We load and unload flatbed lorries under contract on customers' sites, and we build our own equipment for it. We need a driverless side-loading forklift truck that can work in their yards and halls.

1. Carry 3,000 kg at a 600 mm load centre, on standard ISO 2328 class 3A fork arms.
2. Travel in any direction and turn on the spot.
3. Stay within 2.75 m by 3.1 m when travelling with a load 1,200 mm deep and 1,200 mm wide.
4. Set that whole load down outside the truck's own outline.
5. Blade tops from 75 mm or lower up to at least 1,850 mm.
6. Doors and beams on our sites are 2,400 mm high. The truck must pass them, and must load beds up to 1,300 mm high beneath them.
7. With the truck standing still, correct a load 60 mm to either side and match beds that lean 2° forwards or 4° back.
8. Travel at 1.3 m/s on the level and lift at 0.15 m/s, both fully laden. Climb 5 % ramps.
9. Keep every wheel on the ground over 5 mm hollows when travelling.
10. Run six hours at 48 V between charges, then charge unattended. Our chargers press two contacts against the truck's side, 410 and 492 mm above the floor, at 150 A.
11. Weigh no more than 5.5 t empty. It moves between sites by lorry, so it needs crane and lashing points.
12. Work among people to ISO 3691-4, and in rain.
13. Our fitters must be able to change wearing parts on site without cutting or welding.

We want 40 a year. This is a mid-priced machine: downtime costs us more than a somewhat dearer part, but we won't pay for show.

Our shop is a steel fabricator with a small machine shop. It can't machine anything longer than 1.5 m, and the volume won't pay for press tools or casting patterns.

---

**What the load asks for**

1. **Load cases.** The payload weighs 29.4 kN. I allow about 555 kg for carriage and forks and 360 kg for a moving mast, both estimates. Three cases govern: travelling laden, load fully out, and load raised and shifted sideways.

2. **Carry the load between two legs.** Even along the 3.1 m side, a counterbalanced truck has only 1,900 mm left behind a 1,200 mm load. With 5.5 t centred in that length and front wheels 200 mm behind the fork face, the joint centre of gravity is (5.5 × 750 − 3 × 800)/8.5 = 203 mm behind the axle. At 1 m height, 0.2 g of braking tips it, or 0.15 g down a 5 % ramp. So I choose a U-shaped chassis with a mast that reaches out. Retracted, the load centre is 414 mm inside the load wheels.

3. **Counterweight.** At full reach the load centre is 936 mm beyond the load wheels. On a 1,780 mm wheelbase that takes 3,000 × 936/1,780 = 1,578 kg off the drive wheels. Battery, pump and seven steel slabs (about 350 kg) therefore sit at the back. I estimate 1,240 kg remains on the drive wheels.

**Moving in any direction**

4. **Four steered corners.** Castors would swing and push the truck sideways at each reversal beside a lorry. Mecanum wheels put the load on small rollers, which suit wet, uneven yards badly. Instead, two driven wheels stand at the back and two twin-wheel swivels near the leg tips. Each steers ±135°; wheels can reverse, so no slip rings are needed.

5. **Steering torque.** A load tyre carries about 1,780 kg, or 17.5 kN. With friction 0.6 and a lever of a quarter of the 114 mm tread, a pair needs 2 × 0.6 × 17.5 kN × 28.5 mm = 600 N m. A 3.2 N m servo motor through 64:1 and a 20/80 gear pair gives 3.2 × 256 × 0.85 = 696 N m. The slewing ring sees 0.6 × 35 kN × 0.421 m = 8.8 kN m against its 35 kN m rating. The 50 mm axle journal bends at 17.5 kN × 57 mm/12,270 mm³ = 81 MPa under the upright load. A side slide at friction 0.6 adds 10.5 kN × 133.5 mm/12,270 mm³ = 114 MPa, so the axle is 42CrMo4.

6. **Traction.** Two wheels at 700 N m on a 171.5 mm radius pull 8.2 kN. At 8.43 t laden, the heavier of my two mass estimates, a 5 % ramp plus 2 % rolling resistance needs 0.07 × 83 = 5.8 kN.

7. **Sprung drive wheels.** Four rigid corners would lift a wheel over a hollow. Each drive module swings on a pivot 470 mm from its steering axis and 150 mm above the floor, so traction alters wheel load by only 150/470 of the pull. Two 349 N/mm springs, compressed 20.6 mm, put 19.6 kN on the wheel when the module is level. The wheel can rise 8 mm and drop 14 mm.

**Reaching 1,350 mm from a 500 mm bay**

8. **Crossed rams.** A straight ram would be longer than its 1,350 mm stroke even when closed. Two rams lying crossed grow only from 1,184 to 2,022 mm. At the start just 27 % of their force points forwards: 2 × 42 × 0.27 = 22.7 kN. About 4.5 t moving up a 5 % slope with rolling resistance needs 3.1 kN. A 95 bar relief limits each push to 42 kN, against 155 kN to buckle the 50 mm rod.

**Lifting under a 2,400 mm beam**

9. **Two stages with full free lift.** A fixed mast must guide the upper carriage rollers to 1,850 + 540 + 62 = 2,452 mm, which is too high. A plain two-stage mast grows while loading. Here a centre ram and two leaf chains lift the blades to 1,560 mm before the mast rises; two side rams add 500 mm.

10. **Matched rams.** The 80 mm centre ram works at 2:1, and two 40 mm rams have half its area, so both stages run at one speed on one flow. Laden, they need about 14 and 15.3 MPa, so the centre ram moves first from a single valve. At 16 MPa it lifts 40.2 kN against 34.9 kN. At 0.2 m/s the stages take 30 l/min, or 7 and 7.7 kW of oil power from an 8.6 kW pump motor. Losses may slow the second stage a little, but 0.15 m/s needs under 6 kW.

11. **Uprights.** Rolled 166 mm channels guide the rollers. I estimate 15 kN on the outer mast's worst roller, with 1,380 mm between rollers: 20.7 kN m/214 cm³ = 97 MPa in S355. The carriage's rollers are only 440 mm apart, so a pair takes 27.6 kN m/0.44 m = 63 kN; the bought rollers' rating must be confirmed.

12. **Tilt and shift.** The fork frame slides on two 70 mm rods; the upper one is also the tilt pivot. The payload's moment is 29.4 × 0.766 = 22.5 kN m, and two 63 mm rams on a 360 mm arm give 35 kN m. The shift ram gives 38 kN.

**Lines that must move**

13. An energy chain on the far leg carries five hoses and two cables to the mast. They hang in loops to the inner mast, and all but the lift hose run over crosshead pulleys to the carriage. A steel rub rail keeps pallets off the chain, and a rub strip screwed to its face takes the wear. Traction leads arch over each drive wheel and twist along its steering axis.

**Seeing and stopping**

14. Four safety scanners cover the corners, above pressure-sensitive edges. Safety encoders report speed, steering, reach and height. Travel is blocked when reached out and drops to 0.3 m/s when lifted. There are four stop buttons.

**Bought parts**

Forks, slewing rings, gearboxes, motors, rams, rollers, valves, battery and sensors are bought, so fitters can get spares.

**Making**

- Plate up to 19 mm is laser-cut and thicker plate plasma-cut. Most load-bearing plate is S355; skirts, leg decks and body walls are S235.
- Module plates, the mast's seats on the reach frame and the bush bores are machined, all within 1.5 m. The mast itself is too long, so its feet are faced first and held on a jig plate for welding.
- Gears are hobbed; hubs, stubs and bushes turned.
- Covers are laser-cut sheet, folded or rolled where they turn a corner. The two sloping hoods are vacuum-formed, which needs only a simple former.

**Assembly and service**

1. Weld and paint the chassis.
2. Lift the wheel modules in from below; lower the traction motors from above.
3. Screw the rub strip to its rail, fit the rear track stops and ballast, roll in the reach frame with its rams, then fit the front stops and pin the rams to the chassis.
4. Crane in the mast with its carriage; tighten its M20 screws to 500 N m.
5. Fit energy chain, forks, hydraulics, electrics, covers and sensors.

Rollers, pads, bushes and wheels come off without cutting. A worn tyre is changed with its wheel, because pressing on a new one needs a workshop press. The skirts have no wheel doors, so a tyre change means lifting the truck onto stands. That keeps the legs stiff but costs downtime; the buyer has to say whether wheel doors are wanted.

**Check against the brief**

1. Payload: lift force met, 15.3 MPa of the relief valve's 18 MPa; stability to be tested, roller rating to be confirmed. Fork arms: met, class 3A, 2,500 kg each.
2. Any direction and turning on the spot: met, every corner steers ±135° and needs ±90°.
3. Outline: met, 2,464 × 2,764 mm over the safety edges, load inside.
4. Set-down: met on a level bed, by 24 mm with the reach run to its stop. Met by 6 mm on a bed that leans 2° forwards: the tilt draws the fork heels back 520 mm × sin 2° = 18 mm, so the fork frame holds the fork faces 166 mm out from its rods. At 150 mm the load's foot would end 10 mm inside the outline. Missed on a bed that leans 4° back, where the top of a load over about 860 mm tall leans in over the outline. Any gap beside the lorry beyond those 24 or 6 mm becomes pallet overhang; the buyer has to say how much is allowed. For the backward lean the fork frame must hold the forks out by a further load height × sin 4° − 60 mm. The brief gives no load height, so the buyer has to name it; then the load left on the drive wheels and the 63 kN on the carriage's rollers have to be worked out again.
5. Blade height: met, 60 to 2,060 mm.
6. Headroom: met, 2,360 mm, unchanged until the blades pass about 1,700 mm. Crossing the foot of a 5 % ramp sideways takes 2,030 × 5 %/4 = 25 mm of the 40 mm to spare, and the drive springs up to 13 mm, which leaves 2 mm. If the buyer has a door there, the sensor post must be shorter; I have yet to ask.
7. Correction: met for ±75 mm and 3° forwards. Of the 5° back, the drive springs take 12.3/1,780 = 0.4° with the load out; the mast's bend has to be worked out against the 0.6° left.
8. Speeds: 1.5 m/s and 0.2 m/s by calculation, to be tested laden. Ramp: pull met, 8.2 kN against 5.8 kN; with at least 34.5 kN on the drive wheels it needs a grip of at most 0.17, to be tested in the wet.
9. Hollows: all four corners stay down when travelling. Empty, each drive wheel bears at least 789 kg more than with the load out, so at least 7.7 mm of droop remains. Missed for a narrow hollow under one tyre of a load wheel pair, because the pair's axle is rigid. It must rock on a pin, by 1.6° each way for 5 mm across tyres 180 mm apart; the pin and the side stability have to be worked out. With the load out I estimate only 1.7 mm of droop remains, so reaching out needs an even floor. At 0.3 m/s a 5 mm hollow would still lift a drive wheel. The safety controller reads the reach but not the load, so it blocks travel whenever the forks are out.
10. Running time: met at my estimated 2.2 kW, even when aged to 80 %; the duty cycle has to be worked out and the draw tested. With 10 % kept back, six hours take 6 × 2.2/0.9 = 14.7 kWh, or 306 Ah; 300 Ah would last only 5.9 h. The 400 Ah battery gives 19.2 × 0.9/2.2 = 7.9 h when new and 6.3 h when aged to 80 %. Aged so far, it bears a draw of up to 2.3 kW. Charging contacts: met, strips at 410 and 492 mm on 35 mm² leads with a 200 A fuse.
11. Mass: 4,910 kg estimated, but a piece-by-piece sum gives about 5,430 kg; to be weighed. Six 4 t rings are there for crane and lashings; their load at the slings' angle is to be worked out.
12. ISO 3691-4 and rain: not shown. Each safety function's performance level has to be worked out, then stopping distances, stability and water spray tested.
13. Site repair: met if spare wheels are kept, slow for tyres. Tracks, mast channels and the rub rail are welded in; I count them as structure. Pallets would wear the rail, so a 3 mm steel strip covers its face and comes off with 19 screws.

Price: not costed.

**Leaning beds and hollows**

The model below still lacks two changes named above: forks further out for beds that lean back, and load wheel pairs that rock. Both hold up its release, and together they may add only the 70 kg left under 5.5 t.

design.py (build123d, millimetres) builds the pieces and their assembly, and ends with product, the parts list, where each made piece names the folder of its shop programs. Its other words: bodies: what moves as one, the first standing still; joins: how the copies of a body hold; joints: a tree, each at 0 in the pose drawn; stops: copies that meet at the end of a range; loops: pins that close a linkage; couples: gears, screws, belts and cables; rolls: how it runs on the floor; springs: their two ends; cables: drawn only; order: each copy with the way it comes from, and how far; show: about six seconds of the product at work; along: threaded on before the wire is fixed; carries: the load of its use; yearly: how many are made in a year; spec: the ratings, loads, sizes and flows of such a product; drives: what moves each axis; tools: tool points with their payload. Part 1 of 6:

FILE: design.py
"""Omnidirectional side-loading forklift AGV, 3 t at 600 mm. The body's back is x = 0 and the forks point to -x."""
import math

from build123d import *


# ---------------------------------------------------------------- sizes
T2, T3, T6, T8, T10, T13, T16, T19, T32, T38 = 1.9, 3.04, 6.35, 7.94, 9.53, 12.7, 15.88, 19.05, 31.75, 38.1  # stock sheet and plate
G38, G34 = 16.66, 26.44  # ISO 228 pipe threads G3/8 and G3/4
PITCH = {3: 0.5, 4: 0.7, 5: 0.8, 6: 1, 8: 1.25, 10: 1.5, 12: 1.75, 16: 2, 18: 1, 20: 2.5, 22: 1, 24: 3, 45: 1.5, G38: 1.337, G34: 1.814}
CLEAR = {3: 3.4, 4: 4.5, 5: 5.5, 6: 6.6, 8: 9, 10: 11, 12: 13.5, 16: 17.5, 20: 22, 22: 22.5}
COVER_HOLE = 7.5  # M6 through a cover into a weldment
SLEEVE_HOLE, SLEEVE_FLANGE = {6: 11, 8: 12.5}, 1.5  # compression limiters in plastics
GREASE_D, GREASE_GROOVE, GREASE_DEPTH = 4, 5, 1  # drilling and ring groove of a greased bush

# Chassis
LENGTH, HALF, DECK, SILL = 2300, 1300, 620, 55
WELL, SPLIT, BAY = 720, 840, 390  # half the well, half the centre body, top of the battery deck
UNDER_DECK = DECK - T10
LEG_IN, LEG_OUT = WELL + T19, HALF - T10
WHEEL_Y, LEG_HALF = (LEG_IN + LEG_OUT) / 2, (LEG_OUT - LEG_IN) / 2
SKIRT_R, NOSE_RETURN = 16, 200
SKIRT_VENT = (-1525, 378)
BULKHEAD_X = (-1470, -830)
HATCH_X, HATCH_W, HATCH_H = (-1600, -680), 250, 320
HATCH_SCREWS = [(x, y) for x in (-110, 110) for y in (-145, 145)]
LASHING_EYES = [(-1960, 800), (-905, 800), (-660, 800)]  # the last pair lies behind the centre of gravity, for the crane
EYE_BOSS_W, EYE_BOSS_T = 100, 40
BAY_FLOOR, BALLAST_SLABS, BALLAST_BOLTS = SILL + T38, 7, [(-90, -300), (-90, 300)]
BALLAST_FLANK, BALLAST_NOSE, BALLAST_DUCT = (-135, 490), (-250, 80), (-170, 190)
RAIL_H, RAIL_W, EDGE_W, CARRIER_H = 60, 40, 42, 10  # bumper
RAIL_Z, RAIL_TOP = SILL + RAIL_H / 2, SILL + RAIL_H
BUMPERS = {"side": (LENGTH + 2 * RAIL_W, 5), "back": (2 * HALF + 2 * RAIL_W, 5), "nose": (HALF - WELL + RAIL_W, 2)}  # length, screws
CLEATS = (-550, 0, 550)  # along each side rail
NOTCH, NOTCH_TOP, SHELF_IN, SHELF_OUT, SCANNER_OUT, SCANNER_EAR = 80, 230, -58, RAIL_W + CARRIER_H - 1, 5, 34
LAMP_AT, LAMP_Z, LAMP_SCREWS = 100, 322, [(-60, 0), (60, 0)]
TURN_LAMP = (-2190, 1245)
BOX_AT, NOSE_BOX_Z, BOX_SCREWS = 35, 400, [(-156, 0), (156, 0)]  # sensor boxes
SOCKETS = [24 * (k - 5.5) for k in range(12)]
PAD_X, PAD_Z, PAD_W, PAD_H, PAD_T = -340, 462, 260, 190, 15  # charging pad
PAD_SCREWS = [(x, y) for x in (-115, 115) for y in (-80, 80)]
STRIP_Z, STRIP_SCREWS = (-52, 30), (-70, 70)
LINK_AT, LINK_SCREWS, LINK_LEAD_Z = (PAD_X, 574), [(-38, 0), (38, 0)], 564  # the optical link to the charger

# Body
BODY_X, FRONT_X, SHOULDER, ROOF, CORNER_R, ROOF_R = -540, -500, 1420, 1603, 40, 28
INSIDE, WALL_IN = SPLIT - T6, FRONT_X + T6
CABINET_W, RIM_Z = HALF - SPLIT, SHOULDER - T6
HOOD_H, HOOD_EAVE, HOOD_SLOPE, HOOD_DRAFT, HOOD_WALL = 195, 28, 32, 3, 4
FOAM_W, FOAM_T, SEAL_GAP = 9, 3, 2  # hoods and door squeeze their foam tape by a third
HOOD_SCREWS = [(-410, 120), (-130, 120)]
DISPLAY_UP, DISPLAY_SCREWS = 160, [(x, y) for x in (-50, 50) for y in (-50, 50)]  # VESA 100
STUD, STUD_Y, STUD_SCREW_Z = 20, (15, 400), (120, 670)  # cabinet studs
STOP_BUTTON = (-290, 1357)
KEY_SWITCH = (-180, STOP_BUTTON[1])  # on the far cover
RATING_PLATE, RATING_SCREWS = (-285, 1193), [(-105, 0), (105, 0)]
AIR_SLOT = (-145, 680)
SHELF_Z, DIVIDER_Y, HEADER = 830, 375, 40
BEARER_Y, ROOF_SCREW_X = 770, (-440, -90)
DOOR_HALF, DOOR_Z, DOOR_H, DOOR_DEPTH, DOOR_LAP = 775, 1192, 705, 20, 30
HINGE_X, HINGE_Y, HINGE_Z = 28, 786, (-240, 240)
HINGE_SCREWS, LEAF_SCREWS = [(18, -18), (18, 18)], [(-30, -18), (-30, 18)]
VENT_Z, VENT_HALF, VISOR_Z, VISOR_L, VISOR_ANGLE = DOOR_H / 2 - 40, 690, DOOR_H / 2 - 22, 45, 35
LATCH_Y, LATCH_Z = -715, (-130, 190)
TONGUE_L, TONGUE_HALF, RAMP_H, RAMP_ANGLE = 45, 13, 2, 20
BATTERY_HALF, BATTERY_TOP = 700, 795  # battery opening
BATTERY_COVER_SCREWS = [(y, z) for y in (-770, 770) for z in (425, 590, 812)] + [(-260, 812), (260, 812)]
FAN_AT, FAN_SCREWS = (-190, 1290), [(x, y) for x in (-52.5, 52.5) for y in (-52.5, 52.5)]
CABINET_BOX = (-440, 1180)
WINDOWS = {"bulkhead": (-170, 170, 500, 585, 25), "loom": (-395, -290, 845, 990, 10), "signal": (-440, -240, 1440, 1560, 10),
           "hose": (-455, -375, 440, 790, 20), "power": (-420, -150, 160, 330, 20), "chain": (634, 710, 400, 446, 6)}  # lined ways for cables and hoses

# Sensor posts
TIP_X, TIP_Y, TIP_TOP, POST_A, POST_B, POST_WALL = -2090, 985, 1490, 100, 120, 4
TIP_SCREWS = [(x, y) for x in (-125, 55) for y in (-100, 100)]
TIP_BUTTON_Z, POST_GUSSET_Y = 1180, 45
NAV_X, NAV_TOP, HEAD_X, HEAD_L, HEAD_W, HEAD_H, PEDESTAL_H = -428, 2250, -412, 220, 170, 70, 50
NAV_SCREWS = [(x, y) for x in (-38, 38) for y in (-78, 78)]
NAV_DOWELS = [(0, -78), (0, 78)]
NAV_FOOT, NAV_GASKET_T, NAV_GASKET_GAP, UPSTAND_D, UPSTAND_WALL, UPSTAND_H = (136, 200, 12), 3, 2.5, 50, 3, 40  # the roof's seal
NAV_BASE = ROOF + T2 + NAV_GASKET_GAP
LIDAR_SCREWS, CAMERA_SCREWS, SENSOR_SCREWS = [(0, -40), (0, 40)], [(-56, 0), (56, 0)], [(-22, 0), (22, 0)]
ANTENNA_AT, HEAD_HOLE_Z = (76, -55), NAV_TOP - 42

# Wheel modules, about the steering axis with +x toward the pinion
DRIVE_X, LOAD_X, STEER_RANGE = -290, -2070, 135
DRIVE_D, DRIVE_W, RIM_D, LOAD_D, LOAD_W, HUB_D, TWIN, BAND_T = 343, 120, 270, 267, 114, 205, 90, 6
MODULE, GEAR_TEETH, PINION_TEETH, BACKLASH = 4, 80, 20, 0.15
STEER_RATIO, HELICAL_RATIO, BEVEL_RATIO, LAYSHAFT_Y = 64, 3.2, 10, 90
PINION_X = MODULE * (GEAR_TEETH + PINION_TEETH) / 2
GEAR_Z, GEAR_W, PINION_W, PINION_L, PINION_HUB, PINION_BORE = 365, 28, 32, 52, 60, 40
KEY_W, KEY_H, KEY_L, KEY_SEAT, KEY_TOP = 12, 8, 45, 15, 23.3  # DIN 6885
PINION_Z, RING_Z = GEAR_Z - 2, GEAR_Z + GEAR_W + 3
RING_BORE, RING_RACE, RING_PILOT, RING_D, RING_H, SWIVEL_PILOT, CROWN_D, CROWN_T = 145, 222, 240, 300, 50, 110, 215, 25
RING_SEAT_D, RING_SEAT = RING_D + 4, 1
RING_TOP, PLATE_Z = RING_Z + RING_H - 5, RING_Z + RING_H - RING_SEAT
PLATE_TOP, PLATE_BACK, PLATE_FRONT, PLATE_HALF = PLATE_Z + T19, -215, 310, 271
INNER_PCD, OUTER_PCD, MOTOR_PCD, BRAKE_PCD, WHEEL_PCD = 175, 270, 245, 124, 120
REDUCER_PILOT, REDUCER_AXIS, REDUCER_FACE = 80, 78, 72
REDUCER_SCREWS = [(x, y) for x in (-45, 45) for y in (-45, 45)]
SERVO_SCREWS = [(x, y) for x in (-32, 32) for y in (-32, 32)]
ADAPTER_TOP, MOTOR_PILOT, MOTOR_H, BRAKE_H, MOTOR_POST_X = 520, 130, 280, 60, -88
LEAD_SLOTS = {"brake": (-29, 6), "U": (-15, 14), "encoder": (0, 6), "V": (15, 14), "W": (33, 14)}  # the traction leads: place in their combs, diameter
COMB_HALF, COMB_SCREWS, COMB_X, COMB_Z = 68, [(-54, 0), (54, 0)], 7, (995, 1040)  # one comb turns on the steering axis, the other stands still
ARCH_R, ARCH_Z, LEAD_REST_D, LEAD_REST_WALL = 90, 1295, 60, 3  # 0.8 m of torsion-rated lead between them takes up the steering range
DOG_SCREWS, DOG_W, STOP_R, STOP_ANGLE, HOME_X = [(-135, -30), (-135, 30)], 40, 186, 30, -185
GUARD_X, GUARD_R, GUARD_DROP, GUARD_SCREWS = 100, 200, 35, [(125, -56), (125, 56)]  # splash guards before and behind the tyres
GREASE_BLOCK, GREASE_BLOCK_SCREWS, GREASE_OUTLETS = (405, -80), [(-19, 0), (19, 0)], [(-26, 11, 13), (-26, -11, 13)]  # under a hatch
LEDGE_W, LEDGE_H, LEDGE_HOLES = 90, 40, (-170, 90, 280)
LEDGE_Y, SPRUNG_LEDGE_Z = LEG_HALF - LEDGE_W / 2, UNDER_DECK - LEDGE_H
SPRING_X, BUFFER_X, BUFFER_H, SPRING_L = *LEDGE_HOLES[:2], 100, SPRUNG_LEDGE_Z - PLATE_TOP
PIVOT_X, PIVOT_Z, PIVOT_RIM = 470, 150, 40  # low and far from the wheel, so that traction changes its load by a third of the pull only
ARM_Y, ARM_BACK, ARM_SCREWS = 200, 120, [143 + 48 * k for k in range(4)]
ROCKER_TUBE_X, ROCKER_TUBE_Z, ROCKER_TUBE_D, ROCKER_TUBE_WALL = 340, 250, 88.9, 8  # EN 10210
SPRING_SLOT = (46, 32)  # keeps the plate off the spring guides under side load
ROCKER_RANGE, DROOP = [-1.7, 1], 19.7  # degrees, and the drop at the springs
PIN_D, EYE_W, EYE_GAP, PIVOT_BUSH_D = 25, 40, 41, 32

# Tracks, reach frame and mast
CHANNEL_W, CHANNEL_H, CHANNEL_T, ROLLER_D, RUN_GAP, SHIM_T = 166, 65, 21, 123.7, 4, 4  # mast channel is ordered with its gap at 124 +0.5/0
TRACK_W, TRACK_ROLLER_D = 192, 149.7  # and the track with 150 +0.5/0
JOURNAL_D, ROLLER_AT, ROLLER_W, TREAD_AT, TREAD_W, STUB_END, PAD_STEM = 45, 6, 30, 4.5, 37, 40.5, 17
STUB_D, STUB_FLANGE_D, STUB_FLANGE_T, STUB_PILOT_D, STUB_PILOT_L = 60, 100, 8, 20, 8
REACH, TRACK_Z, TRACK_END, REACH_ROLLER_X = 1350, 230, -20, (-833, -137)  # the fork face passes the bumper
STOP_L, STOP_W, STOP_T, STOP_SCREWS = 36, 140, 25, [(0, -48), (0, 0), (0, 48)]
TRACK_STOP_X = (REACH_ROLLER_X[0] - REACH - (TRACK_ROLLER_D + STOP_L) / 2, REACH_ROLLER_X[1] + (TRACK_ROLLER_D + STOP_L) / 2)
BEAM_Y = WELL - CHANNEL_H - RUN_GAP
BEAM_IN, FRAME_LOW, FRAME_TOP, BOX_Y = BEAM_Y - T19, 110, 350, 458
SEAT_TOP, SEAT_T, FOOT_T, FOOT_OUT = FRAME_TOP + 2, 30, 36, 620  # the mast's seats and feet
SEAT_LOW, FOOT_TOP = SEAT_TOP - SEAT_T, SEAT_TOP + FOOT_T
ANCHOR, RAM_EYE, RAM_Z = (-170, 570), (-490, -570), {1: 175, -1: 285}  # crossed reach rams
RAM_CLOSED = math.dist(ANCHOR, RAM_EYE)
MAST_X, MAST_BACK, OUTER_Y, MAST_FOOT, OUTER_TOP, INNER_TOP = -717, -562, 438, 90, 2150, 2170
MAST_FRONT, FLANGE_X, CROSS_X = MAST_X - CHANNEL_W / 2, MAST_X + CHANNEL_W / 2, MAST_BACK + 2
INNER_Y = OUTER_Y - CHANNEL_H - RUN_GAP
CHEEK_Y = INNER_Y - CHANNEL_H - RUN_GAP
MAST_GUSSET_X = (MAST_FRONT + 15, FLANGE_X - CHANNEL_T / 2)  # each on a flange of the upright
MAST_BOLTS = [(MAST_GUSSET_X[1] + x, y) for x in (-100, -50, 50) for y in (500, 590)]  # M20 10.9 at 500 N m: 160 kN each, against 65 kN at most from the rated load
OUTER_TIE_H, OUTER_TIE_Z, RIB_Z = 70, (1760, 2080), (1785, OUTER_TOP - T19)
TIE_X, TIE_T, TIE_H, TIE_Z, SPACER_W = -610, 30, 200, (235, 800), 50  # inner mast
FREE_LIFT, MAST_LIFT, FORK_LOW, FORK_Z = 1500, 500, 60, 1360
RAM_CAP, RAM_PISTON, RAM_GLAND = 20, 30, 35
REACH_RAM, CENTRE_RAM, MAST_RAM = (75, 50, 850), (80, 60, FREE_LIFT / 2), (40, 32, MAST_LIFT)  # bore, rod, stroke
CENTRE_X, CENTRE_FOOT, COLLAR_Z = -700, TIE_Z[0] + TIE_H - 15, TIE_Z[1] + TIE_H
RAM_FOOT_L, RAM_FOOT_W, RAM_FOOT_H, RAM_FOOT_SLOPE = 150, 100, 170, 35
MAST_RAM_AT, MAST_RAM_FOOT = (-603, OUTER_Y - 31), 1535
CROSSHEAD_Z, CROSSHEAD_D, CROSSHEAD_FLAT, CROSSHEAD_SEAT = 1335 + (FORK_Z - FORK_LOW) / 2, 80, 30, 70
CHAIN_Y, CHAIN_R, CHAIN_D, SHEAVE_BEARING = 105, 65, 18, (40, 68, 38)
SHEAVE_W, SHEAVE_GROOVE = 41, 34  # ISO 4347: BL644 is 30.8 over its pins
HOSE_Y, HOSE_R, HOSE_D, PULLEY_W = (140, 160, 180), 75, 13, 66
ENCODER_Y, ENCODER_Z, ENCODER_SCREWS = 108, 270, [(-36, 0), (36, 0)]
REACH_ENCODER = (-300, -420)
MAST_LINES = {  # diameter; place across the energy chain and its layer, 1 outside; place on the inner mast
    "tilt A": (HOSE_D, 11, -1, HOSE_Y[2]), "shift A": (HOSE_D, -4, -1, HOSE_Y[1]), "camera": (9, 24, -1, HOSE_Y[0]), "lift": (16, -21, -1, 0),
    "tilt B": (HOSE_D, -16, 1, -HOSE_Y[0]), "shift B": (HOSE_D, 0, 1, -HOSE_Y[1]), "CAN": (9, 16, 1, -HOSE_Y[2]),
}
GUIDE_Z, GUIDE_SCREWS, GUIDE_SLOTS = 950, [(-110, 0), (110, 0)], [(y, d) for d, _, _, y in MAST_LINES.values() if y]
CLAMP_AT, CLAMP_W, CLAMP_T, CLAMP_SCREWS = (OUTER_Y + 115, 900), 30, 25, [(-85, 0), (85, 0)]
CLAMP_SLOTS = [(20 * (k - 3), line[0]) for k, line in enumerate(MAST_LINES.values())]
DRAG_W, DRAG_H, DRAG_WALL, DRAG_R, DRAG_LAYER, DRAG_END = 72, 45, 5, 90, 8, 65  # energy chain on the far leg
TROUGH_W, TROUGH_Z, TROUGH_X = DRAG_W + 4, 375, (-2205, -515)
RUB_Y, RUB_TOP, RUB_STEP_X, LEAD_IN = WELL - TROUGH_W - T8, 538, -2080, 40  # its rub rail and cover
RUB_SCREWS = [(-2160 + 200 * k, z) for k in range(9) for z in (400, 505)] + [(-2160, 590)]
COVER_END, COVER_OUT, COVER_SCREWS = -1000, 800, [(-2110 + 265 * k, 780) for k in range(5)]
DRAG_Y, DRAG_Z, DRAG_SCREWS = WELL - TROUGH_W / 2, TROUGH_Z + DRAG_H / 2 + DRAG_R, [(0, -18), (0, 18)]
DRAG_BEND_X, DRAG_LYING, DRAG_FIXED_X, DRAG_MOVING_X, TOW_Z = -1410, 250, -1110, -692, TROUGH_Z + 2 * DRAG_R

# Carriage and forks, heights above the blades
PAYLOAD, LOAD_CENTRE = 3000, 600
FORK_FACE, FORK_L, FORK_W, FORK_T, FORK_H, FORK_Y, HEEL_R, TAPER_L, TIP_T = -1056, 1200, 150, 50, 600, 375, 35, 500, 14
BAR_HALF, BAR_T, BAR_H, BAR_SCREWS, END_PLATE_H = 530, 40, 130, (50, 98), 640  # the screws are measured from the lip's edge
BAR_SPAN, FORK_DROP, LIP_T, LIP_H, LIP_ANGLE = 508, 76, 21.5, 16, 20  # ISO 2328 class 3A
BAR_LOW = FORK_DROP - FORK_T
BAR_X, BAR_TOP = FORK_FACE + FORK_T, BAR_LOW + BAR_SPAN
TIP_R, NOTCH_W, NOTCH_Y = 50, 19, [FORK_Y + 63 * k for k in range(-3, 2)]  # the innermost suits the 800 face of an EN 13698-1 pallet
HOOK_L, HOOK_W, HOOK_H, HOOK_GRIP, HOOK_PLAY = 38, 100, 40, 14, 1.2
LOCK_X, LOCK_D, LOCK_LIFT, LOCK_GUIDE_L = 12, 16, 14, 30
ROD_X, ROD_D, ROD_HALF, ROD_Z, BUSH_D, BUSH_FLANGE = -890, 70, 520, (160, 520), 80, 4
SHIFT, SHIFT_Z, UPRIGHT_Y, UPRIGHT_T, UPRIGHT_LOW, UPRIGHT_RIM = 75, sum(ROD_Z) / 2, 408, 50, 58, 58
UPRIGHT_NIPPLES, NIPPLE_RECESS = (UPRIGHT_LOW + 25, ROD_Z[1] + UPRIGHT_RIM), 20
UPRIGHT_BACK, UPRIGHT_BEVEL, UPRIGHT_BEVEL_ANGLE = 60, 16, 80
END_SCREW_X, END_SCREW = BAR_X + BAR_T / 2, sum(BAR_SCREWS) / 2
END_SCREW_Z, BAR_SCREW_Z = (BAR_LOW + END_SCREW, BAR_TOP - END_SCREW), [z for u in BAR_SCREWS for z in (BAR_LOW + u, BAR_TOP - u)]
PLATE_X, CARRIAGE_LOW, CARRIAGE_TOP, CARRIAGE_ROLLER_Z, MAST_ROLLER_Z = -815, 40, 585, (100, 540), (190, 1570)
TILT_RAM, SHIFT_RAM = (63, 36, 52), (63, 30, 2 * SHIFT)
TILT_X, TILT_Y, TILT_GAP, TILT_OUT, CHAIN_LUG_Z, CHAIN_LUG_ROOT = -650, 210, 80, 20, 271, 100
CARRIAGE_RIB_Z, CARRIAGE_RIB_W, CARRIAGE_RIB_END = 60, 55, 20
LINK_Y, LINK_RIM = CHEEK_Y - T19 - 0.8 - T32 / 2, 52
LINK_IN = LINK_Y - T32 / 2
SENSOR_X, SENSOR_Z, SENSOR_PLUG_Z, LOAD_SENSOR_Y, SENSOR_BRACKET_SCREWS = -990, -24, 8, 95, [(-60, 80), (60, 80)]  # level with the blades
CABLE_BUSH_D = 22  # its bore passes an M12 plug
FORK_SENSORS = [("Camera", 0, CAMERA_SCREWS), ("Load sensor", -LOAD_SENSOR_Y, SENSOR_SCREWS), ("Load sensor", LOAD_SENSOR_Y, SENSOR_SCREWS)]

# Hydraulics and electrics
BATTERY_AT, BATTERY_L, BATTERY_W, BATTERY_H = (-285, -270), 410, 800, 360
BRACKET, BRACKET_SCREWS, BRACKET_HOLE = 60, (-110, 110), 35
PUMP_AT, MOUNT_H, PUMP_AXIS, PUMP_FACE = (-250, 345), 30, 110, 160
PUMP_FEET, PUMP_SCREWS = [(x, y) for x in (-120, 120) for y in (-110, 110)], [(-53, 0), (53, 0)]  # SAE A flange
TANK_AT, TANK_L, TANK_W, TANK_H = (-190, 570), 260, 320, 330
TANK_SCREWS = [(x, y) for x in (-148, 148) for y in (-130, 130)]
SUCTION_AT, FILTER_AT, FILTER_SCREWS, BREATHER_AT = (-60, 0), (10, 70), [(0, -45), (0, 45)], (70, -90)
DRAIN_AT, CLEAN_OUT_AT, CLEAN_OUT_D, TANK_COVER_D, TANK_COVER_PCD, GASKET_T, GASKET_GAP = (90, 60), (-45, -70), 110, 160, 136, 2, 1.7
TEES, TEE_DROP, TEE_ARM, TEE_TOP = [(-385, 520), (-385, 605)], 22, 30, T19 + 28
MANIFOLD_AT, MANIFOLD_W, MANIFOLD_L, MANIFOLD_H = (610, 1325), 80, 290, 90
MANIFOLD_SCREWS, MANIFOLD_SINK = [(x, y) for x in (-30, 30) for y in (-133, 133)], 27
STATIONS, RELIEF_STATION, SANDWICHED, SANDWICH_H = {"tilt": -100, "shift": -50, "reach": 0, "lift": 50}, 100, ("reach", "lift"), 40
VALVE_Z = {name: MANIFOLD_H + SANDWICH_H * (name in SANDWICHED) for name in STATIONS}
VALVE_SCREWS = [(-21.5, -15.5), (19, -16.25), (19, 16.25), (-21.5, 15.5)]  # ISO 4401-03
PORT_AB, PORT_PT, PORT_Z, GALLERY_X, GALLERY_Z = 8.75, 10.4, 65, 12, 21
PANEL_Y, PANEL_Z, PANEL_RAIL_Y, PANEL_RAIL_T, PANEL_SCREW_Z = (-740, 360), (875, 1510), (-722, 342), 20, (895, 1192, 1490)
PANEL_X = WALL_IN + PANEL_RAIL_T + T10
PANEL_UNITS = {  # places on the controller plate, and the screws about each
    "Inverter": ([(-620, 1016), (-420, 1016), (-220, 1016)], [(x, y) for x in (-72, 72) for y in (-108, 108)]),
    "Steering drive": ([(y, 1325) for y in (-650, -540, -430, -320)], [(0, -68), (0, 68)]),
    "Converter": ([(-200, 1325)], [(0, -68), (0, 68)]),
    "Computer": ([(20, 1410)], [(x, y) for x in (-120, 120) for y in (-55, 55)]),
    "Contactor": ([(-60, 1060)], [(-42, 0), (42, 0)]),
    "Charge contactor": ([(-60, 935)], [(-42, 0), (42, 0)]),
    "Fuse": ([(270, 1060)], [(0, -58), (0, 58)]),
    "Charge fuse": ([(40, 945)], [(0, -58), (0, 58)]),
    "Fuse block": ([(0, 1275)], [(-77, 0), (77, 0)]),
    "Control fuse": ([(105, 1190)], [(0, -38), (0, 38)]),
    "Isolator": ([(130, 1060)], [(-42, 0), (42, 0)]),
    "Horn": ([(250, 1430)], [(-48, 0), (48, 0)]),
}
BUS_Y, BUS_HALF, BUS_W, BUS_T, BUS_Z, BUS_SCREWS, INSULATOR_H = -320, 375, 30, 10, (1165, 1215), (-355, 0, 355), 30
SHROUD_OUT, SHROUD_T, SHROUD_PILLARS, KNOB_D = 265, 4, [(y, z) for y in PANEL_RAIL_Y for z in (1040, 1400)], 46
LEAD_D, LUG_T = {6: 5, 35: 12, 50: 14, 70: 16, 185: 24}, 3  # leads by their section in mm2; a cable lug's palm with its spring washer
DIN_AT, DIN_HALF, DIN_SCREWS = (-410, 1458), 290, [(-278, 0), (278, 0)]
DIN_UNITS = {"Terminal strip": -160, "Motion monitor": -20, "Safety controller": 85, "Ethernet switch": 212}
BOARD_AT, BOARD_L, BOARD_W, BOARD_T, SPACER_H = (220, 1230), 150, 90, 1.6, 10
BOARD_SCREWS = [(x, y) for x in (-70, 70) for y in (-40, 40)]
COIL_PLUGS, BOARD_SUPPLY, BOARD_BUS = [(-52.5 + 15 * k, 38) for k in range(8)], (-52, -38), (50, -38)

# ---------------------------------------------------------------- features
ADD, CUT = Mode.ADD, Mode.SUBTRACT
UP, DOWN, FORE, AFT, NEAR, FAR = (0, 0, 1), (0, 0, -1), (-1, 0, 0), (1, 0, 0), (0, -1, 0), (0, 1, 0)
SIDES = {-1: "near", 1: "far"}


def facing(point, way, along=None):
    """A place at a point with its z along way and its x along along."""
    return Location(Plane(origin=point, z_dir=way, x_dir=along or (FAR if abs(Vector(way).X) > 0.9 else AFT)))


def bolt_circle(d, count, start=0):
    return [(d / 2 * math.cos(a), d / 2 * math.sin(a)) for a in (math.radians(start + 360 * k / count) for k in range(count))]


def about(centre, points):
    return [(centre[0] + x, centre[1] + y) for x, y in points]


def rect(x0, x1, y0, y1, r=0, mode=ADD):
    with Locations(((x0 + x1) / 2, (y0 + y1) / 2)):
        if r:
            RectangleRounded(abs(x1 - x0), abs(y1 - y0), r, mode=mode)
        else:
            Rectangle(abs(x1 - x0), abs(y1 - y0), mode=mode)


def polygon(corners, ease=fillet):
    """A sketch through corners (x, y) or (x, y, size); size rounds or chamfers that corner."""
    points = [c[:2] for c in corners]
    area = sum(a[0] * b[1] - b[0] * a[1] for a, b in zip(points, points[1:] + points[:1]))
    with BuildSketch() as sketch:
        Polygon(*(points if area > 0 else points[::-1]), align=None)
        for x, y, size in (c for c in corners if len(c) > 2):
            ease(sketch.vertices().sort_by_distance((x, y, 0))[0], size)
    return sketch.sketch


def outline(*corners, mode=ADD):
    add(polygon(corners), mode=mode)


def holes(d, points, mode=CUT):
    with Locations(*points):
        Circle(d / 2, mode=mode)


def block(x0, x1, y0, y1, z0, z1, mode=ADD):
    with Locations(((x0 + x1) / 2, (y0 + y1) / 2, (z0 + z1) / 2)):
        Box(abs(x1 - x0), abs(y1 - y0), abs(z1 - z0), mode=mode)


def boss(d, length, points=((0, 0, 0),), way=UP, mode=ADD):
    with Locations(*(Location(Plane(origin=p, z_dir=way)) for p in points)):
        Cylinder(d / 2, length, align=(Align.CENTER, Align.CENTER, Align.MIN), mode=mode)


def drill(d, depth, points=((0, 0, 0),), way=UP):
    boss(d, depth, points, way, CUT)


def tap_drill(d):
    return round(d - PITCH[d] + 0.001, 1) if d < 13 else round(2 * (d - PITCH[d])) / 2


def tap(d, depth, points, way):
    """Blind tapped holes, drilled three pitches deeper."""
    drill(d, depth, points, way)
    drill(tap_drill(d), depth + 3 * PITCH[d], points, way)


def grease_way(mouth, way, depth):
    """The seat of an M6 nipple and the drilling behind it."""
    tap(6, 8, [mouth], way)
    drill(GREASE_D, depth, [mouth], way)


def turned(*corners, at=Location(), mode=ADD):
    """Revolves a half section about z. Corners are (diameter, z) or (diameter, z, chamfer)."""
    section = at * (Plane.XZ * polygon([(c[0] / 2, *c[1:]) for c in corners], chamfer))
    revolve(section.faces(), Axis.Z.located(at), mode=mode)


def grease_groove(bore, z):
    """A ring groove in a bush, fed by a cross hole along y."""
    turned((0, z - GREASE_GROOVE / 2), *((bore + 2 * GREASE_DEPTH, z + side * GREASE_GROOVE / 2) for side in SIDES), (0, z + GREASE_GROOVE / 2), mode=CUT)
    drill(GREASE_D, 2 * bore, [(0, -bore, z)], FAR)


def prism(sketch, z0, z1, plane=Plane.XY, mode=ADD):
    extrude((plane.offset(z0) * sketch).faces(), z1 - z0, dir=plane.z_dir, mode=mode)


def oblong(w, h, r):
    return polygon([(-w / 2, -h / 2, r), (w / 2, -h / 2, r), (w / 2, h / 2, r), (-w / 2, h / 2, r)])


def hexagon(flats):
    return polygon(bolt_circle(flats / math.cos(math.pi / 6), 6))


def box_tube(w, h, wall, z0, z1):
    prism(oblong(w, h, 2 * wall), z0, z1)
    prism(oblong(w - 2 * wall, h - 2 * wall, wall), z0, z1, mode=CUT)


def trough(half, depth, t, r):
    """Section of a sheet with both edges folded down to y = 0."""
    return polygon([(-half, 0), (-half, depth, r + t), (half, depth, r + t), (half, 0), (half - t, 0), (half - t, depth - t, r), (t - half, depth - t, r), (t - half, 0)])


def pan(length, width, depth, t, r):
    """A sheet with four edges folded down to z = 0."""
    prism(trough(length / 2, depth, t, r), r + t - width / 2, width / 2 - r - t, Plane.XZ)
    prism(trough(width / 2, depth, t, r), r + t - length / 2, length / 2 - r - t, Plane.YZ)


def gear_outline(teeth):
    """Involute spur teeth of 20 degrees, one of them on +x."""
    pitch_r, pressure = MODULE * teeth / 2, math.radians(20)
    base, root, tip = pitch_r * math.cos(pressure), pitch_r - 1.25 * MODULE, pitch_r + MODULE
    half, run_out = (math.pi * MODULE / 2 - BACKLASH) / (2 * pitch_r), (pitch_r - root) / math.tan(pressure)
    start = math.hypot(root, run_out)

    def polar(r, angle):
        return r * math.cos(angle), r * math.sin(angle)

    def flank(r, hand):
        roll = math.acos(base / r)
        return polar(r, hand * (half + math.tan(pressure) - pressure - math.tan(roll) + roll))

    def foot(run, hand):
        """The fillet that the hob's corner leaves."""
        return polar(math.hypot(root, run), hand * (half + ((pitch_r - root) * math.tan(pressure) + run + 0.1 * MODULE * (1 - run / run_out)) / pitch_r - math.atan(run / root)))

    with BuildSketch() as sketch:
        with BuildLine():
            for hand in SIDES:
                ThreePointArc(*(flank(r, hand) for r in (start, (start + tip) / 2, tip)))
                Spline(*(foot(share * run_out, hand) for share in (0, 0.3, 0.5, 0.75)), flank(start, hand))
                Line(foot(0, hand), (root - 3, 0))
            ThreePointArc(flank(tip, -1), (tip, 0), flank(tip, 1))
        tooth = make_face(mode=Mode.PRIVATE)
        Circle(root)
        with PolarLocations(0, teeth):
            add(tooth)
    return sketch.sketch


INNER_BOLTS, OUTER_BOLTS = bolt_circle(INNER_PCD, 8, 22.5), bolt_circle(OUTER_PCD, 8, 22.5)
MOTOR_BOLTS, BRAKE_BOLTS, WHEEL_BOLTS = bolt_circle(MOTOR_PCD, 4, 45), bolt_circle(BRAKE_PCD, 3, -60), bolt_circle(WHEEL_PCD, 6, 30)
STOP_POSTS = [bolt_circle(2 * STOP_R, 1, hand * STOP_ANGLE)[0] for hand in SIDES]
RING_PORT, GEAR_PORT = (bolt_circle(d, 1, -45)[0] for d in (OUTER_PCD, MODULE * GEAR_TEETH))
TANK_COVER_SCREWS = bolt_circle(TANK_COVER_PCD, 6)
SCANNER_SCREWS = [(-SCANNER_EAR, SCANNER_EAR), (SCANNER_EAR, -SCANNER_EAR)]


# ---------------------------------------------------------------- chassis
def skirt(side):
    """The outer wall of a leg, folded round both corners. Its outer face is y = 0."""
    inward, out_r = (0, -side, 0), SKIRT_R + T10
    back, nose, t = -side * CABINET_W, -side * NOSE_RETURN, -side * T10
    with BuildPart() as part:
        with BuildSketch(Plane.XY.offset(SILL)):
            outline((0, back), (0, 0, out_r), (-LENGTH, 0, out_r), (-LENGTH, nose), (T10 - LENGTH, nose), (T10 - LENGTH, t, SKIRT_R), (-T10, t, SKIRT_R), (-T10, back))
        extrude(amount=UNDER_DECK - SILL)
        with BuildSketch(Plane.XZ):
            for x in (0, -LENGTH):
                rect(x - NOTCH, x + NOTCH, RAIL_TOP, NOTCH_TOP)
            with Locations(SKIRT_VENT):
                SlotOverall(200, 16)
            if side < 0:
                with Locations(*((PAD_X, PAD_Z + z) for z in STRIP_Z)):
                    SlotOverall(180, 40)  # behind the charging studs
                holes(8, about((PAD_X, PAD_Z), PAD_SCREWS), ADD)
                holes(5, about(LINK_AT, LINK_SCREWS), ADD)
                holes(9, [(PAD_X, LINK_LEAD_Z)], ADD)
        extrude(amount=NOTCH, both=True, mode=CUT)
        for x, end in ((0, 1), (-LENGTH, -1)):
            for d, offset in [(12, 0)] + [(5, u) for u, _ in LAMP_SCREWS]:
                drill(d, T10, [(x - end * (LAMP_AT + offset), 0, LAMP_Z)], inward)
                drill(d, T10, [(x, -side * (LAMP_AT + offset), LAMP_Z)], (-end, 0, 0))
    return part.part


def make_near_skirt():
    return skirt(-1)


def make_far_skirt():
    return skirt(1)


def make_leg_wall():
    with BuildPart() as part:
        with BuildSketch(Plane.XZ):
            outline((-LENGTH, SILL), (-T19, SILL), (-T19, BAY + 1), (-T6, BAY + 1), (-T6, UNDER_DECK), (-LENGTH, UNDER_DECK))
        extrude(amount=T19 / 2, both=True)
    return part.part


def make_nose_plate():
    with BuildPart() as part:
        with BuildSketch(Plane.YZ):
            Rectangle(HALF - NOSE_RETURN - LEG_IN, UNDER_DECK - SILL, align=(Align.CENTER, Align.MIN))
        extrude(amount=T10)
    return part.part


def make_bulkhead():
    with BuildPart() as part:
        with BuildSketch(Plane.YZ):
            rect(-LEG_HALF, LEG_HALF, SILL + T13, UNDER_DECK)
            rect(*WINDOWS["bulkhead"], CUT)
            holes(5, about((0, NOSE_BOX_Z), BOX_SCREWS))
        extrude(amount=T13 / 2, both=True)
    return part.part


def make_leg_floor():
    with BuildPart() as part:
        with BuildSketch():
            Rectangle(BULKHEAD_X[1] - BULKHEAD_X[0] + 50, 2 * LEG_HALF)
            holes(30, [(0, 0)])  # drain
        extrude(amount=T13)
    return part.part


def make_deck():
    corner = SKIRT_R + T10
    with BuildPart() as part:
        with BuildSketch():
            outline((-LENGTH, WELL), (-T6, WELL), (-T6, SPLIT), (0, SPLIT), (0, HALF, corner), (-LENGTH, HALF, corner))
            rect(DRIVE_X - 195, DRIVE_X + 235, WHEEL_Y - 150, WHEEL_Y + 175, 30, CUT)  # traction motor and looms
            for x in HATCH_X:
                rect(x - 90, x + 90, WHEEL_Y - 125, WHEEL_Y + 125, 25, CUT)
                holes(6, about((x, WHEEL_Y), HATCH_SCREWS))
            holes(8, about((TIP_X, TIP_Y), TIP_SCREWS))
            holes(24, LASHING_EYES)
            holes(50, [(TIP_X, TIP_Y)])
            holes(14, [TURN_LAMP])
            holes(5, about(TURN_LAMP, LAMP_SCREWS))
            holes(5, [(-BOX_AT, WHEEL_Y + u) for u, _ in BOX_SCREWS])
        extrude(amount=T10 / 2, both=True)
    return part.part


def make_far_deck():
    with BuildPart() as part:
        add(make_deck())
        drill(8, T10, [(x, y, T10 / 2) for x, y in COVER_SCREWS], DOWN)
    return part.part


def make_eye_boss():  # ties a lashing eye to the leg wall and is tapped with the deck
    with BuildPart() as part:
        block(-EYE_BOSS_W / 2, EYE_BOSS_W / 2, LEG_IN - LASHING_EYES[0][1], 44, -EYE_BOSS_T, 0)
        drill(24, EYE_BOSS_T, way=DOWN)
    return part.part


def make_hatch():
    with BuildPart() as part:
        with BuildSketch():
            RectangleRounded(HATCH_W, HATCH_H, 15)
            holes(COVER_HOLE, HATCH_SCREWS)
        extrude(amount=T3)
    return part.part


def make_ledge():  # bright bar; the two that carry a wheel module are welded on one jig plate
    with BuildPart() as part:
        block(LEDGE_HOLES[0] - 34, LEDGE_HOLES[-1] + 35, -LEDGE_W / 2, LEDGE_W / 2, 0, LEDGE_H)
        drill(16, LEDGE_H, [(x, 0) for x in LEDGE_HOLES])
    return part.part


def channel(length, width=CHANNEL_W):
    """Rolled mast channel along z, its back on y = 0. The races are masked from the paint and greased."""
    with BuildPart() as part:
        with BuildSketch():
            rect(-width / 2, width / 2, 0, CHANNEL_H)
            rect(CHANNEL_T - width / 2, width / 2 - CHANNEL_T, CHANNEL_T, CHANNEL_H, mode=CUT)
        extrude(amount=length)
    return part.part


def make_track():
    with BuildPart() as part:
        add(channel(LENGTH + TRACK_END, TRACK_W))
        drill(16, CHANNEL_T, [(v, 0, LENGTH + x) for x in TRACK_STOP_X for _, v in STOP_SCREWS], FAR)
    return part.part


def make_track_stop():
    with BuildPart() as part:
        block(-STOP_L / 2, STOP_L / 2, -STOP_W / 2, STOP_W / 2, 0, STOP_T)
        drill(CLEAR[16], STOP_T, STOP_SCREWS)
    return part.part


def trough_edge():
    """The inner face of the rub rail: along the trough, then slanting to the leg's tip."""
    slope = math.radians(LEAD_IN)
    knee = TROUGH_X[0] + T8 * math.tan(slope / 2)
    return [(TROUGH_X[1], RUB_Y + T8), (knee, RUB_Y + T8, 8), (knee - TROUGH_W / math.tan(slope), WELL)]


def make_chain_trough():  # the energy chain lies down on it
    with BuildPart() as part:
        with BuildSketch():
            outline(*trough_edge(), (TROUGH_X[1], WELL))
            holes(5, about((DRAG_FIXED_X, DRAG_Y), DRAG_SCREWS))
            holes(16, [(x, DRAG_Y) for x, _ in COVER_SCREWS])  # drains
        extrude(amount=-T10)
    return part.part


def make_rub_rail():  # leads a pallet past the energy chain; the tow arm runs over its top edge
    slope, inner = math.radians(LEAD_IN), trough_edge()
    tip = (inner[-1][0] - T8 * math.sin(slope), WELL - T8 * math.cos(slope))
    with BuildPart() as part:
        prism(polygon([*inner, tip, (TROUGH_X[0], RUB_Y, 8 + T8), (TROUGH_X[1], RUB_Y)]), TROUGH_Z - T10, DECK)
        with BuildSketch(Plane.XZ.offset(-RUB_Y)):
            rect(RUB_STEP_X, 0, RUB_TOP, SHELF_Z, 20)
        extrude(amount=-T8, mode=CUT)
        seats = [(x, RUB_Y, z) for x, z in RUB_SCREWS]
        drill(5, T8, seats, FAR)
        drill(CLEAR[5], 0.5, seats, FAR)  # the threads' mouths
    return part.part


def make_rub_strip():  # takes the pallets' wear off the rub rail
    slope, end = math.radians(LEAD_IN), trough_edge()[-1]
    tips = [(end[0] - t * math.sin(slope), WELL - t * math.cos(slope)) for t in (T8, T8 + T3)]
    knee = (TROUGH_X[0] - T3 * math.tan(slope / 2), RUB_Y - T3, 8 + T8 + T3)
    with BuildPart() as part:
        prism(polygon([(TROUGH_X[1], RUB_Y), (TROUGH_X[0], RUB_Y, 8 + T8), *tips, knee, (TROUGH_X[1], RUB_Y - T3)]), TROUGH_Z - T10, DECK)
        with BuildSketch(Plane.XZ.offset(-RUB_Y)):
            rect(RUB_STEP_X, 0, RUB_TOP, SHELF_Z, 20)
        extrude(amount=T3, mode=CUT)
        with Locations(*(facing((x, RUB_Y - T3, z), NEAR) for x, z in RUB_SCREWS)):
            CounterSinkHole(CLEAR[5] / 2, 11.2 / 2, counter_sink_angle=90)
    return part.part


def make_chain_cover():  # bears a load that is set down off centre
    eye_x, eye_y = LASHING_EYES[0]
    with BuildPart() as part:
        with BuildSketch():
            outline((COVER_END, RUB_Y, 15), (COVER_END, COVER_OUT, 15), (-LENGTH, COVER_OUT, 15), (-LENGTH, RUB_Y + (LENGTH + TROUGH_X[0]) * math.tan(math.radians(LEAD_IN)), 5), (TROUGH_X[0], RUB_Y, 15))
            rect(eye_x - 95, eye_x + 45, eye_y - 55, HALF, 15, CUT)
        extrude(amount=T10)
        with Locations(*((x, y, T10) for x, y in COVER_SCREWS)):
            CounterSinkHole(CLEAR[8] / 2, 17.9 / 2, counter_sink_angle=90)
    return part.part


def make_back_plate():
    with BuildPart() as part:
        with BuildSketch(Plane.YZ):
            rect(-SPLIT, SPLIT, SILL, BAY)
        extrude(amount=-T19)
    return part.part


def make_bay_floor():
    with BuildPart() as part:
        with BuildSketch():
            rect(FRONT_X, -T19, -WELL, WELL)
            holes(110, [(ANCHOR[0], side * ANCHOR[1]) for side in SIDES])  # hand holes under the anchor pins
            holes(16, BALLAST_BOLTS)
        extrude(amount=T38)
        tap(5, 12, [(REACH_ENCODER[0], REACH_ENCODER[1] + u, T38) for u, _ in ENCODER_SCREWS], DOWN)
    return part.part


def make_battery_deck():
    with BuildPart() as part:
        with BuildSketch():
            rect(FRONT_X, -T19, -WELL, WELL)
            holes(50, [(ANCHOR[0], side * ANCHOR[1]) for side in SIDES] + [BALLAST_DUCT] + BALLAST_BOLTS)
            holes(10, about(PUMP_AT, PUMP_FEET) + about(BATTERY_AT, [(BATTERY_L / 2 + BRACKET_HOLE, y) for y in BRACKET_SCREWS]))
            holes(CLEAR[16], TEES)
        extrude(amount=-T19)
    return part.part


def lug(reach, base):
    """A pin lug with its eye at the origin and its foot, base wide, at x = reach."""
    with BuildPart() as part:
        with BuildSketch():
            outline((reach, -base / 2), (reach, base / 2), (-32, 30, 24), (-32, -30, 24))
            holes(PIN_D, [(0, 0)])
        extrude(amount=T16 / 2, both=True)
    return part.part


def make_anchor_lug():
    return lug(-T19 - ANCHOR[0], 120)


def make_ballast_slab():  # the counterweight fills the wedge behind the crossed rams
    half, (x, y) = [(-T19 - 8, BALLAST_FLANK[1], 15), (*BALLAST_FLANK, 20), (*BALLAST_NOSE, 40)], BALLAST_DUCT
    with BuildPart() as part:
        with BuildSketch():
            outline(*half, *((u, -v, r) for u, v, r in half[::-1]))
            rect(FRONT_X, x + 25, y - 25, y + 25, 20, CUT)
            holes(CLEAR[16] + 1.5, BALLAST_BOLTS)
        extrude(amount=T38)
    return part.part


def bumper_screws(kind):
    length, count = BUMPERS[kind]
    return [(length - 240) * (k / (count - 1) - 0.5) for k in range(count)]


def bumper_rail(kind, mitres):
    """Box section along z with its outer face toward +y, mitred at the named ends."""
    half = BUMPERS[kind][0] / 2
    with BuildPart() as part:
        box_tube(RAIL_H, RAIL_W, 4, -half, half)
        for end in mitres:
            split(bisect_by=Plane((0, RAIL_W / 2, end * half), z_dir=(0, 1, -end)))
        drill(4, 4, [(0, RAIL_W / 2, z) for z in bumper_screws(kind)], NEAR)
    return part.part


def make_side_rail():
    with BuildPart() as part:
        add(bumper_rail("side", (-1, 1)))
        drill(6, 4, [(RAIL_H / 2, 0, z) for z in CLEATS], FORE)
    return part.part


def make_edge_cleat():  # keeps a long safety edge from riding up
    with BuildPart() as part:
        with BuildSketch():
            rect(-20, 20, -12, RAIL_W / 2 + CARRIER_H + 8, 5)
            holes(CLEAR[6], [(0, 0)])
        extrude(amount=T3)
    return part.part


def make_back_rail():
    return bumper_rail("back", (-1, 1))


def make_nose_rail():
    return bumper_rail("nose", (1,))


CARRIER_HALF = [(18, 0), (18, CARRIER_H), (13, CARRIER_H), (13, CARRIER_H - 2), (16, CARRIER_H - 2), (16, 2)]
CARRIER_SECTION = CARRIER_HALF + [(-x, y) for x, y in CARRIER_HALF[::-1]]


def edge_carrier(kind):
    """Aluminium C rail that a safety edge clips into"""
    with BuildPart() as part:
        with BuildSketch():
            outline(*CARRIER_SECTION)
        extrude(amount=BUMPERS[kind][0] / 2, both=True)
        drill(CLEAR[5], 2, [(0, 0, z) for z in bumper_screws(kind)], FAR)
    return part.part


def make_side_carrier():
    return edge_carrier("side")


def make_back_carrier():
    return edge_carrier("back")


def make_nose_carrier():
    return edge_carrier("nose")


def make_scanner_shelf():
    with BuildPart() as part:
        with BuildSketch():
            outline((SHELF_IN, SHELF_IN, 70), (SHELF_OUT, SHELF_IN, 10), (SHELF_OUT, SHELF_OUT, 40), (SHELF_IN, SHELF_OUT, 10))
            holes(5, about((SCANNER_OUT, SCANNER_OUT), SCANNER_SCREWS))
        extrude(amount=T6)
    return part.part


def make_charging_pad():
    with BuildPart() as part:
        with BuildSketch():
            RectangleRounded(PAD_W, PAD_H, 8)
            holes(SLEEVE_HOLE[8], PAD_SCREWS)
            holes(CLEAR[8], [(x, y) for x in STRIP_SCREWS for y in STRIP_Z])
            for y in STRIP_Z:
                rect(-30, 30, y - 13, y + 13, 8, CUT)  # lets the cable lug lie on the strip's back
        extrude(amount=PAD_T)
    return part.part


def make_charging_strip():
    with BuildPart() as part:
        with BuildSketch():
            RectangleRounded(190, 40, 5)
        extrude(amount=T8)
        with Locations(*((x, 0, T8) for x in (0, *STRIP_SCREWS))):
            CounterSinkHole(CLEAR[8] / 2, 17.9 / 2, counter_sink_angle=90)
    return part.part


# ---------------------------------------------------------------- body
def make_front_wall():
    with BuildPart() as part:
        with BuildSketch(Plane.YZ):
            rect(-WELL, WELL, BAY, DECK)
            rect(-INSIDE, INSIDE, DECK, ROOF - 3)
            rect(*WINDOWS["chain"], CUT)
            holes(6, about(MANIFOLD_AT, MANIFOLD_SCREWS))
        extrude(amount=T6)
    return part.part


def make_back_wall():
    with BuildPart() as part:
        with BuildSketch(Plane.YZ):
            rect(-SPLIT, SPLIT, BAY, ROOF - ROOF_R)
            rect(-BATTERY_HALF, BATTERY_HALF, BAY - 50, BATTERY_TOP, 15, CUT)
            with Locations((0, DOOR_Z)):
                RectangleRounded(2 * (DOOR_HALF - DOOR_LAP), DOOR_H - 2 * DOOR_LAP, 10, mode=CUT)
            holes(6, BATTERY_COVER_SCREWS)
            for z in HINGE_Z:
                holes(5, about((HINGE_Y, DOOR_Z + z), HINGE_SCREWS))
        extrude(amount=-T6)
    return part.part


def make_partition():
    with BuildPart() as part:
        with BuildSketch(Plane.XZ):
            outline((BODY_X, DECK), (-T6, DECK), (-T6, ROOF, ROOF_R), (FRONT_X, ROOF, 4), (FRONT_X, SHOULDER), (BODY_X, SHOULDER))
            rect(*WINDOWS["loom"], CUT)
            holes(114, [FAN_AT])
            holes(4, about(FAN_AT, FAN_SCREWS))
            holes(5, about(CABINET_BOX, [(v, u) for u, v in BOX_SCREWS]))
        extrude(amount=T6 / 2, both=True)
    return part.part


def make_shelf():
    with BuildPart() as part:
        with BuildSketch():
            rect(WALL_IN, -T6, -INSIDE, INSIDE)
            rect(*WINDOWS["hose"], CUT)
            rect(*WINDOWS["power"], CUT)
            holes(70, about(TANK_AT, [SUCTION_AT, DRAIN_AT]))
            holes(6, about(TANK_AT, TANK_SCREWS))
        extrude(amount=-T6)
    return part.part


def make_divider():  # keeps oil spray from the electrics
    with BuildPart() as part:
        with BuildSketch(Plane.XZ):
            rect(WALL_IN, -T6 - HEADER - 10, SHELF_Z, ROOF - 15)
            rect(*WINDOWS["loom"], CUT)
            rect(*WINDOWS["signal"], CUT)
        extrude(amount=T3 / 2, both=True)
    return part.part


def make_header():
    with BuildPart() as part:
        box_tube(HEADER, HEADER, 4, -INSIDE, INSIDE)
    return part.part


def make_roof_bearer():
    with BuildPart() as part:
        with BuildSketch():
            rect(WALL_IN, -ROOF_R, -25, 25)
            holes(6, [(x, 0) for x in ROOF_SCREW_X])
        extrude(amount=-T13)
    return part.part


def make_post_bearer():
    with BuildPart() as part:
        with BuildSketch():
            rect(WALL_IN, -ROOF_R, -100, 100)
            holes(12, about((NAV_X, 0), NAV_SCREWS))
            holes(8, about((NAV_X, 0), NAV_DOWELS))
            holes(UPSTAND_D + 0.3, [(NAV_X, 0)])
        extrude(amount=-T13)
    return part.part


def make_roof_upstand():  # seal-welded; takes the post's leads through the roof above any standing water
    return disc(UPSTAND_D, UPSTAND_D - 2 * UPSTAND_WALL, T13 + UPSTAND_H)


def make_panel_rail():
    with BuildPart() as part:
        block(0, PANEL_RAIL_T, -15, 15, *PANEL_Z)
        drill(8, PANEL_RAIL_T, [(0, 0, z) for z in PANEL_SCREW_Z], AFT)
    return part.part


def make_cabinet_stud():
    with BuildPart() as part:
        block(-STUD / 2, STUD / 2, -STUD / 2, STUD / 2, 0, RIM_Z - DECK)
        tap(6, 11, [(STUD / 2, 0, z) for z in STUD_SCREW_Z], FORE)
    return part.part


def make_cabinet_rim():
    with BuildPart() as part:
        with BuildSketch():
            outline((BODY_X, 0), (0, 0), (0, CABINET_W, CORNER_R), (BODY_X, CABINET_W, CORNER_R))
            rect(BODY_X + 55, -55, 170, CABINET_W - 50, 30, CUT)
        extrude(amount=T6 / 2, both=True)
    return part.part


def make_hood_pillar():
    with BuildPart() as part:
        boss(18, HOOD_H - HOOD_WALL)
        tap(6, 12, [(0, 0, HOOD_H - HOOD_WALL)], DOWN)
    return part.part

def end_cover(side):
    """Wraps an end cabinet. Its open edges lie on y = 0."""
    out, skin, r = side * CABINET_W, side * (CABINET_W - T2), CORNER_R - T2
    with BuildPart() as part:
        with BuildSketch(Plane.XY.offset(DECK + 1)):
            outline((0, side), (0, out, CORNER_R), (BODY_X, out, CORNER_R), (BODY_X, side), (BODY_X + T2, side), (BODY_X + T2, skin, r), (-T2, skin, r), (-T2, side))
        extrude(amount=RIM_Z - DECK - 2)
        with BuildSketch(Plane.XZ.offset(-out)):
            holes(CLEAR[22], [STOP_BUTTON], ADD)
            with Locations(AIR_SLOT):
                SlotOverall(160, 16)
            if side < 0:
                holes(CLEAR[5], about(RATING_PLATE, RATING_SCREWS), ADD)
            else:
                holes(CLEAR[22], [KEY_SWITCH], ADD)
        extrude(amount=T2, both=True, mode=CUT)
        drill(COVER_HOLE, -BODY_X, [(0, side * y, DECK + z) for y in STUD_Y for z in STUD_SCREW_Z], FORE)
    return part.part


def make_near_cover():
    return end_cover(-1)


def make_far_cover():
    return end_cover(1)


def make_rating_plate():
    with BuildPart() as part:
        with BuildSketch():
            RectangleRounded(230, 150, 5)
            holes(CLEAR[5], RATING_SCREWS)
        extrude(amount=T2)
    return part.part


HOOD_FACE = Plane((0, -CABINET_W, HOOD_EAVE), x_dir=AFT, z_dir=(0, -math.sin(math.radians(HOOD_SLOPE)), math.cos(math.radians(HOOD_SLOPE))))
DISPLAY_SEAT = Location(HOOD_FACE) * Pos(0, DISPLAY_UP)


def hood_form(inset, below=-SEAL_GAP):
    """The sloping shoulder of an end cabinet as a solid, inset from its skin and, by default, starting a seal gap above its rim."""
    foot = inset - below * math.tan(math.radians(HOOD_DRAFT))
    with BuildPart() as part:
        with BuildSketch(Plane.XY.offset(-below)):
            rect(BODY_X / 2 + foot, -BODY_X / 2 - foot, foot - CABINET_W, -1 - foot)
        extrude(amount=HOOD_H - inset + below, taper=HOOD_DRAFT)
        split(bisect_by=HOOD_FACE.offset(-inset), keep=Keep.BOTTOM)
        fillet([edge for edge in part.edges() if edge.center().Z > 1 - below], CORNER_R - inset)
    return part.part


def make_far_hood():
    with BuildPart() as part:
        add(hood_form(0))
        add(hood_form(HOOD_WALL), mode=CUT)
        drill(SLEEVE_HOLE[6], HOOD_WALL, [(x - BODY_X / 2, -y, HOOD_H) for x, y in HOOD_SCREWS], DOWN)
    return part.part


def make_near_hood():
    seat = Plane(DISPLAY_SEAT)
    with BuildPart() as part:
        add(make_far_hood())
        with BuildSketch(seat):
            holes(CLEAR[4], DISPLAY_SCREWS, ADD)
            Circle(12)
        extrude(amount=-HOOD_WALL - 1, mode=CUT)
    return part.part


def make_roof():
    with BuildPart() as part:
        with BuildSketch(Plane.XZ):
            outline((FRONT_X, -30), (FRONT_X, 0, 2), (0, 0, ROOF_R), (0, -52), (T2, -52), (T2, T2, ROOF_R + T2), (FRONT_X - T2, T2, 2 + T2), (FRONT_X - T2, -30))
        extrude(amount=SPLIT, both=True)
        with BuildSketch():
            holes(COVER_HOLE, [(x, side * BEARER_Y) for x in ROOF_SCREW_X for side in SIDES], ADD)
            holes(15, about((NAV_X, 0), NAV_SCREWS + NAV_DOWELS), ADD)
            holes(60, [(NAV_X, 0)], ADD)
        extrude(amount=T2, mode=CUT)
    return part.part


def make_battery_cover():
    with BuildPart() as part:
        with BuildSketch(Plane.YZ):
            rect(-790, 790, BAY + 2, SHELF_Z, 8)
            holes(COVER_HOLE, BATTERY_COVER_SCREWS)
        extrude(amount=T2)
    return part.part


def make_door():
    with BuildPart() as part:
        pan(2 * DOOR_HALF, DOOR_H, DOOR_DEPTH, T2, 2)
        split(bisect_by=Plane.XY.offset(SEAL_GAP))
        with BuildSketch(Plane.XY.offset(DOOR_DEPTH)):
            with Locations((0, VENT_Z)), GridLocations(170, 18, 8, 2):
                SlotOverall(150, 8)
            holes(CLEAR[22], [(LATCH_Y, z) for z in LATCH_Z], ADD)
            for z in HINGE_Z:
                holes(CLEAR[5], about((HINGE_Y, z), LEAF_SCREWS), ADD)
        extrude(amount=-T2, mode=CUT)
    return part.part


def make_door_visor():
    """Sheds the rain over the air slots."""
    angle, foot, r = math.radians(VISOR_ANGLE), 16, 2
    lip = (-VISOR_L * math.cos(angle), VISOR_L * math.sin(angle))
    section = [(foot, 0), (0, 0, r + T2), lip, (lip[0] + T2 * math.sin(angle), lip[1] + T2 * math.cos(angle)), (T2 * math.tan(angle / 2), T2, r), (foot, T2)]
    with BuildPart() as part:
        prism(polygon(section), -VENT_HALF, VENT_HALF, Plane.YZ)
    return part.part


def make_latch_tongue():  # its ramps draw the door onto the seal
    rise = math.tan(math.radians(RAMP_ANGLE))
    with BuildPart() as part:
        with BuildSketch():
            rect(-TONGUE_L, 11, -TONGUE_HALF, TONGUE_HALF, 6)
            Rectangle(8.2, 8.2, mode=CUT)
        extrude(amount=-T3)
        for side in SIDES:
            split(bisect_by=Plane((0, side * TONGUE_HALF, -RAMP_H), z_dir=(0, side * rise, 1)), keep=Keep.BOTTOM)
    return part.part


# ---------------------------------------------------------------- sensor posts
def make_tip_post():
    with BuildPart() as part:
        box_tube(POST_A, POST_B, POST_WALL, 0, TIP_TOP - DECK - T10)
        drill(22, POST_WALL, [(-POST_A / 2, 0, TIP_BUTTON_Z - DECK - T10)], AFT)
    return part.part


def make_tip_foot():
    with BuildPart() as part:
        with BuildSketch():
            rect(-165, 80, -125, 125, 15)
            holes(CLEAR[8] + 1, TIP_SCREWS)
            holes(50, [(0, 0)])
        extrude(amount=T10)
    return part.part
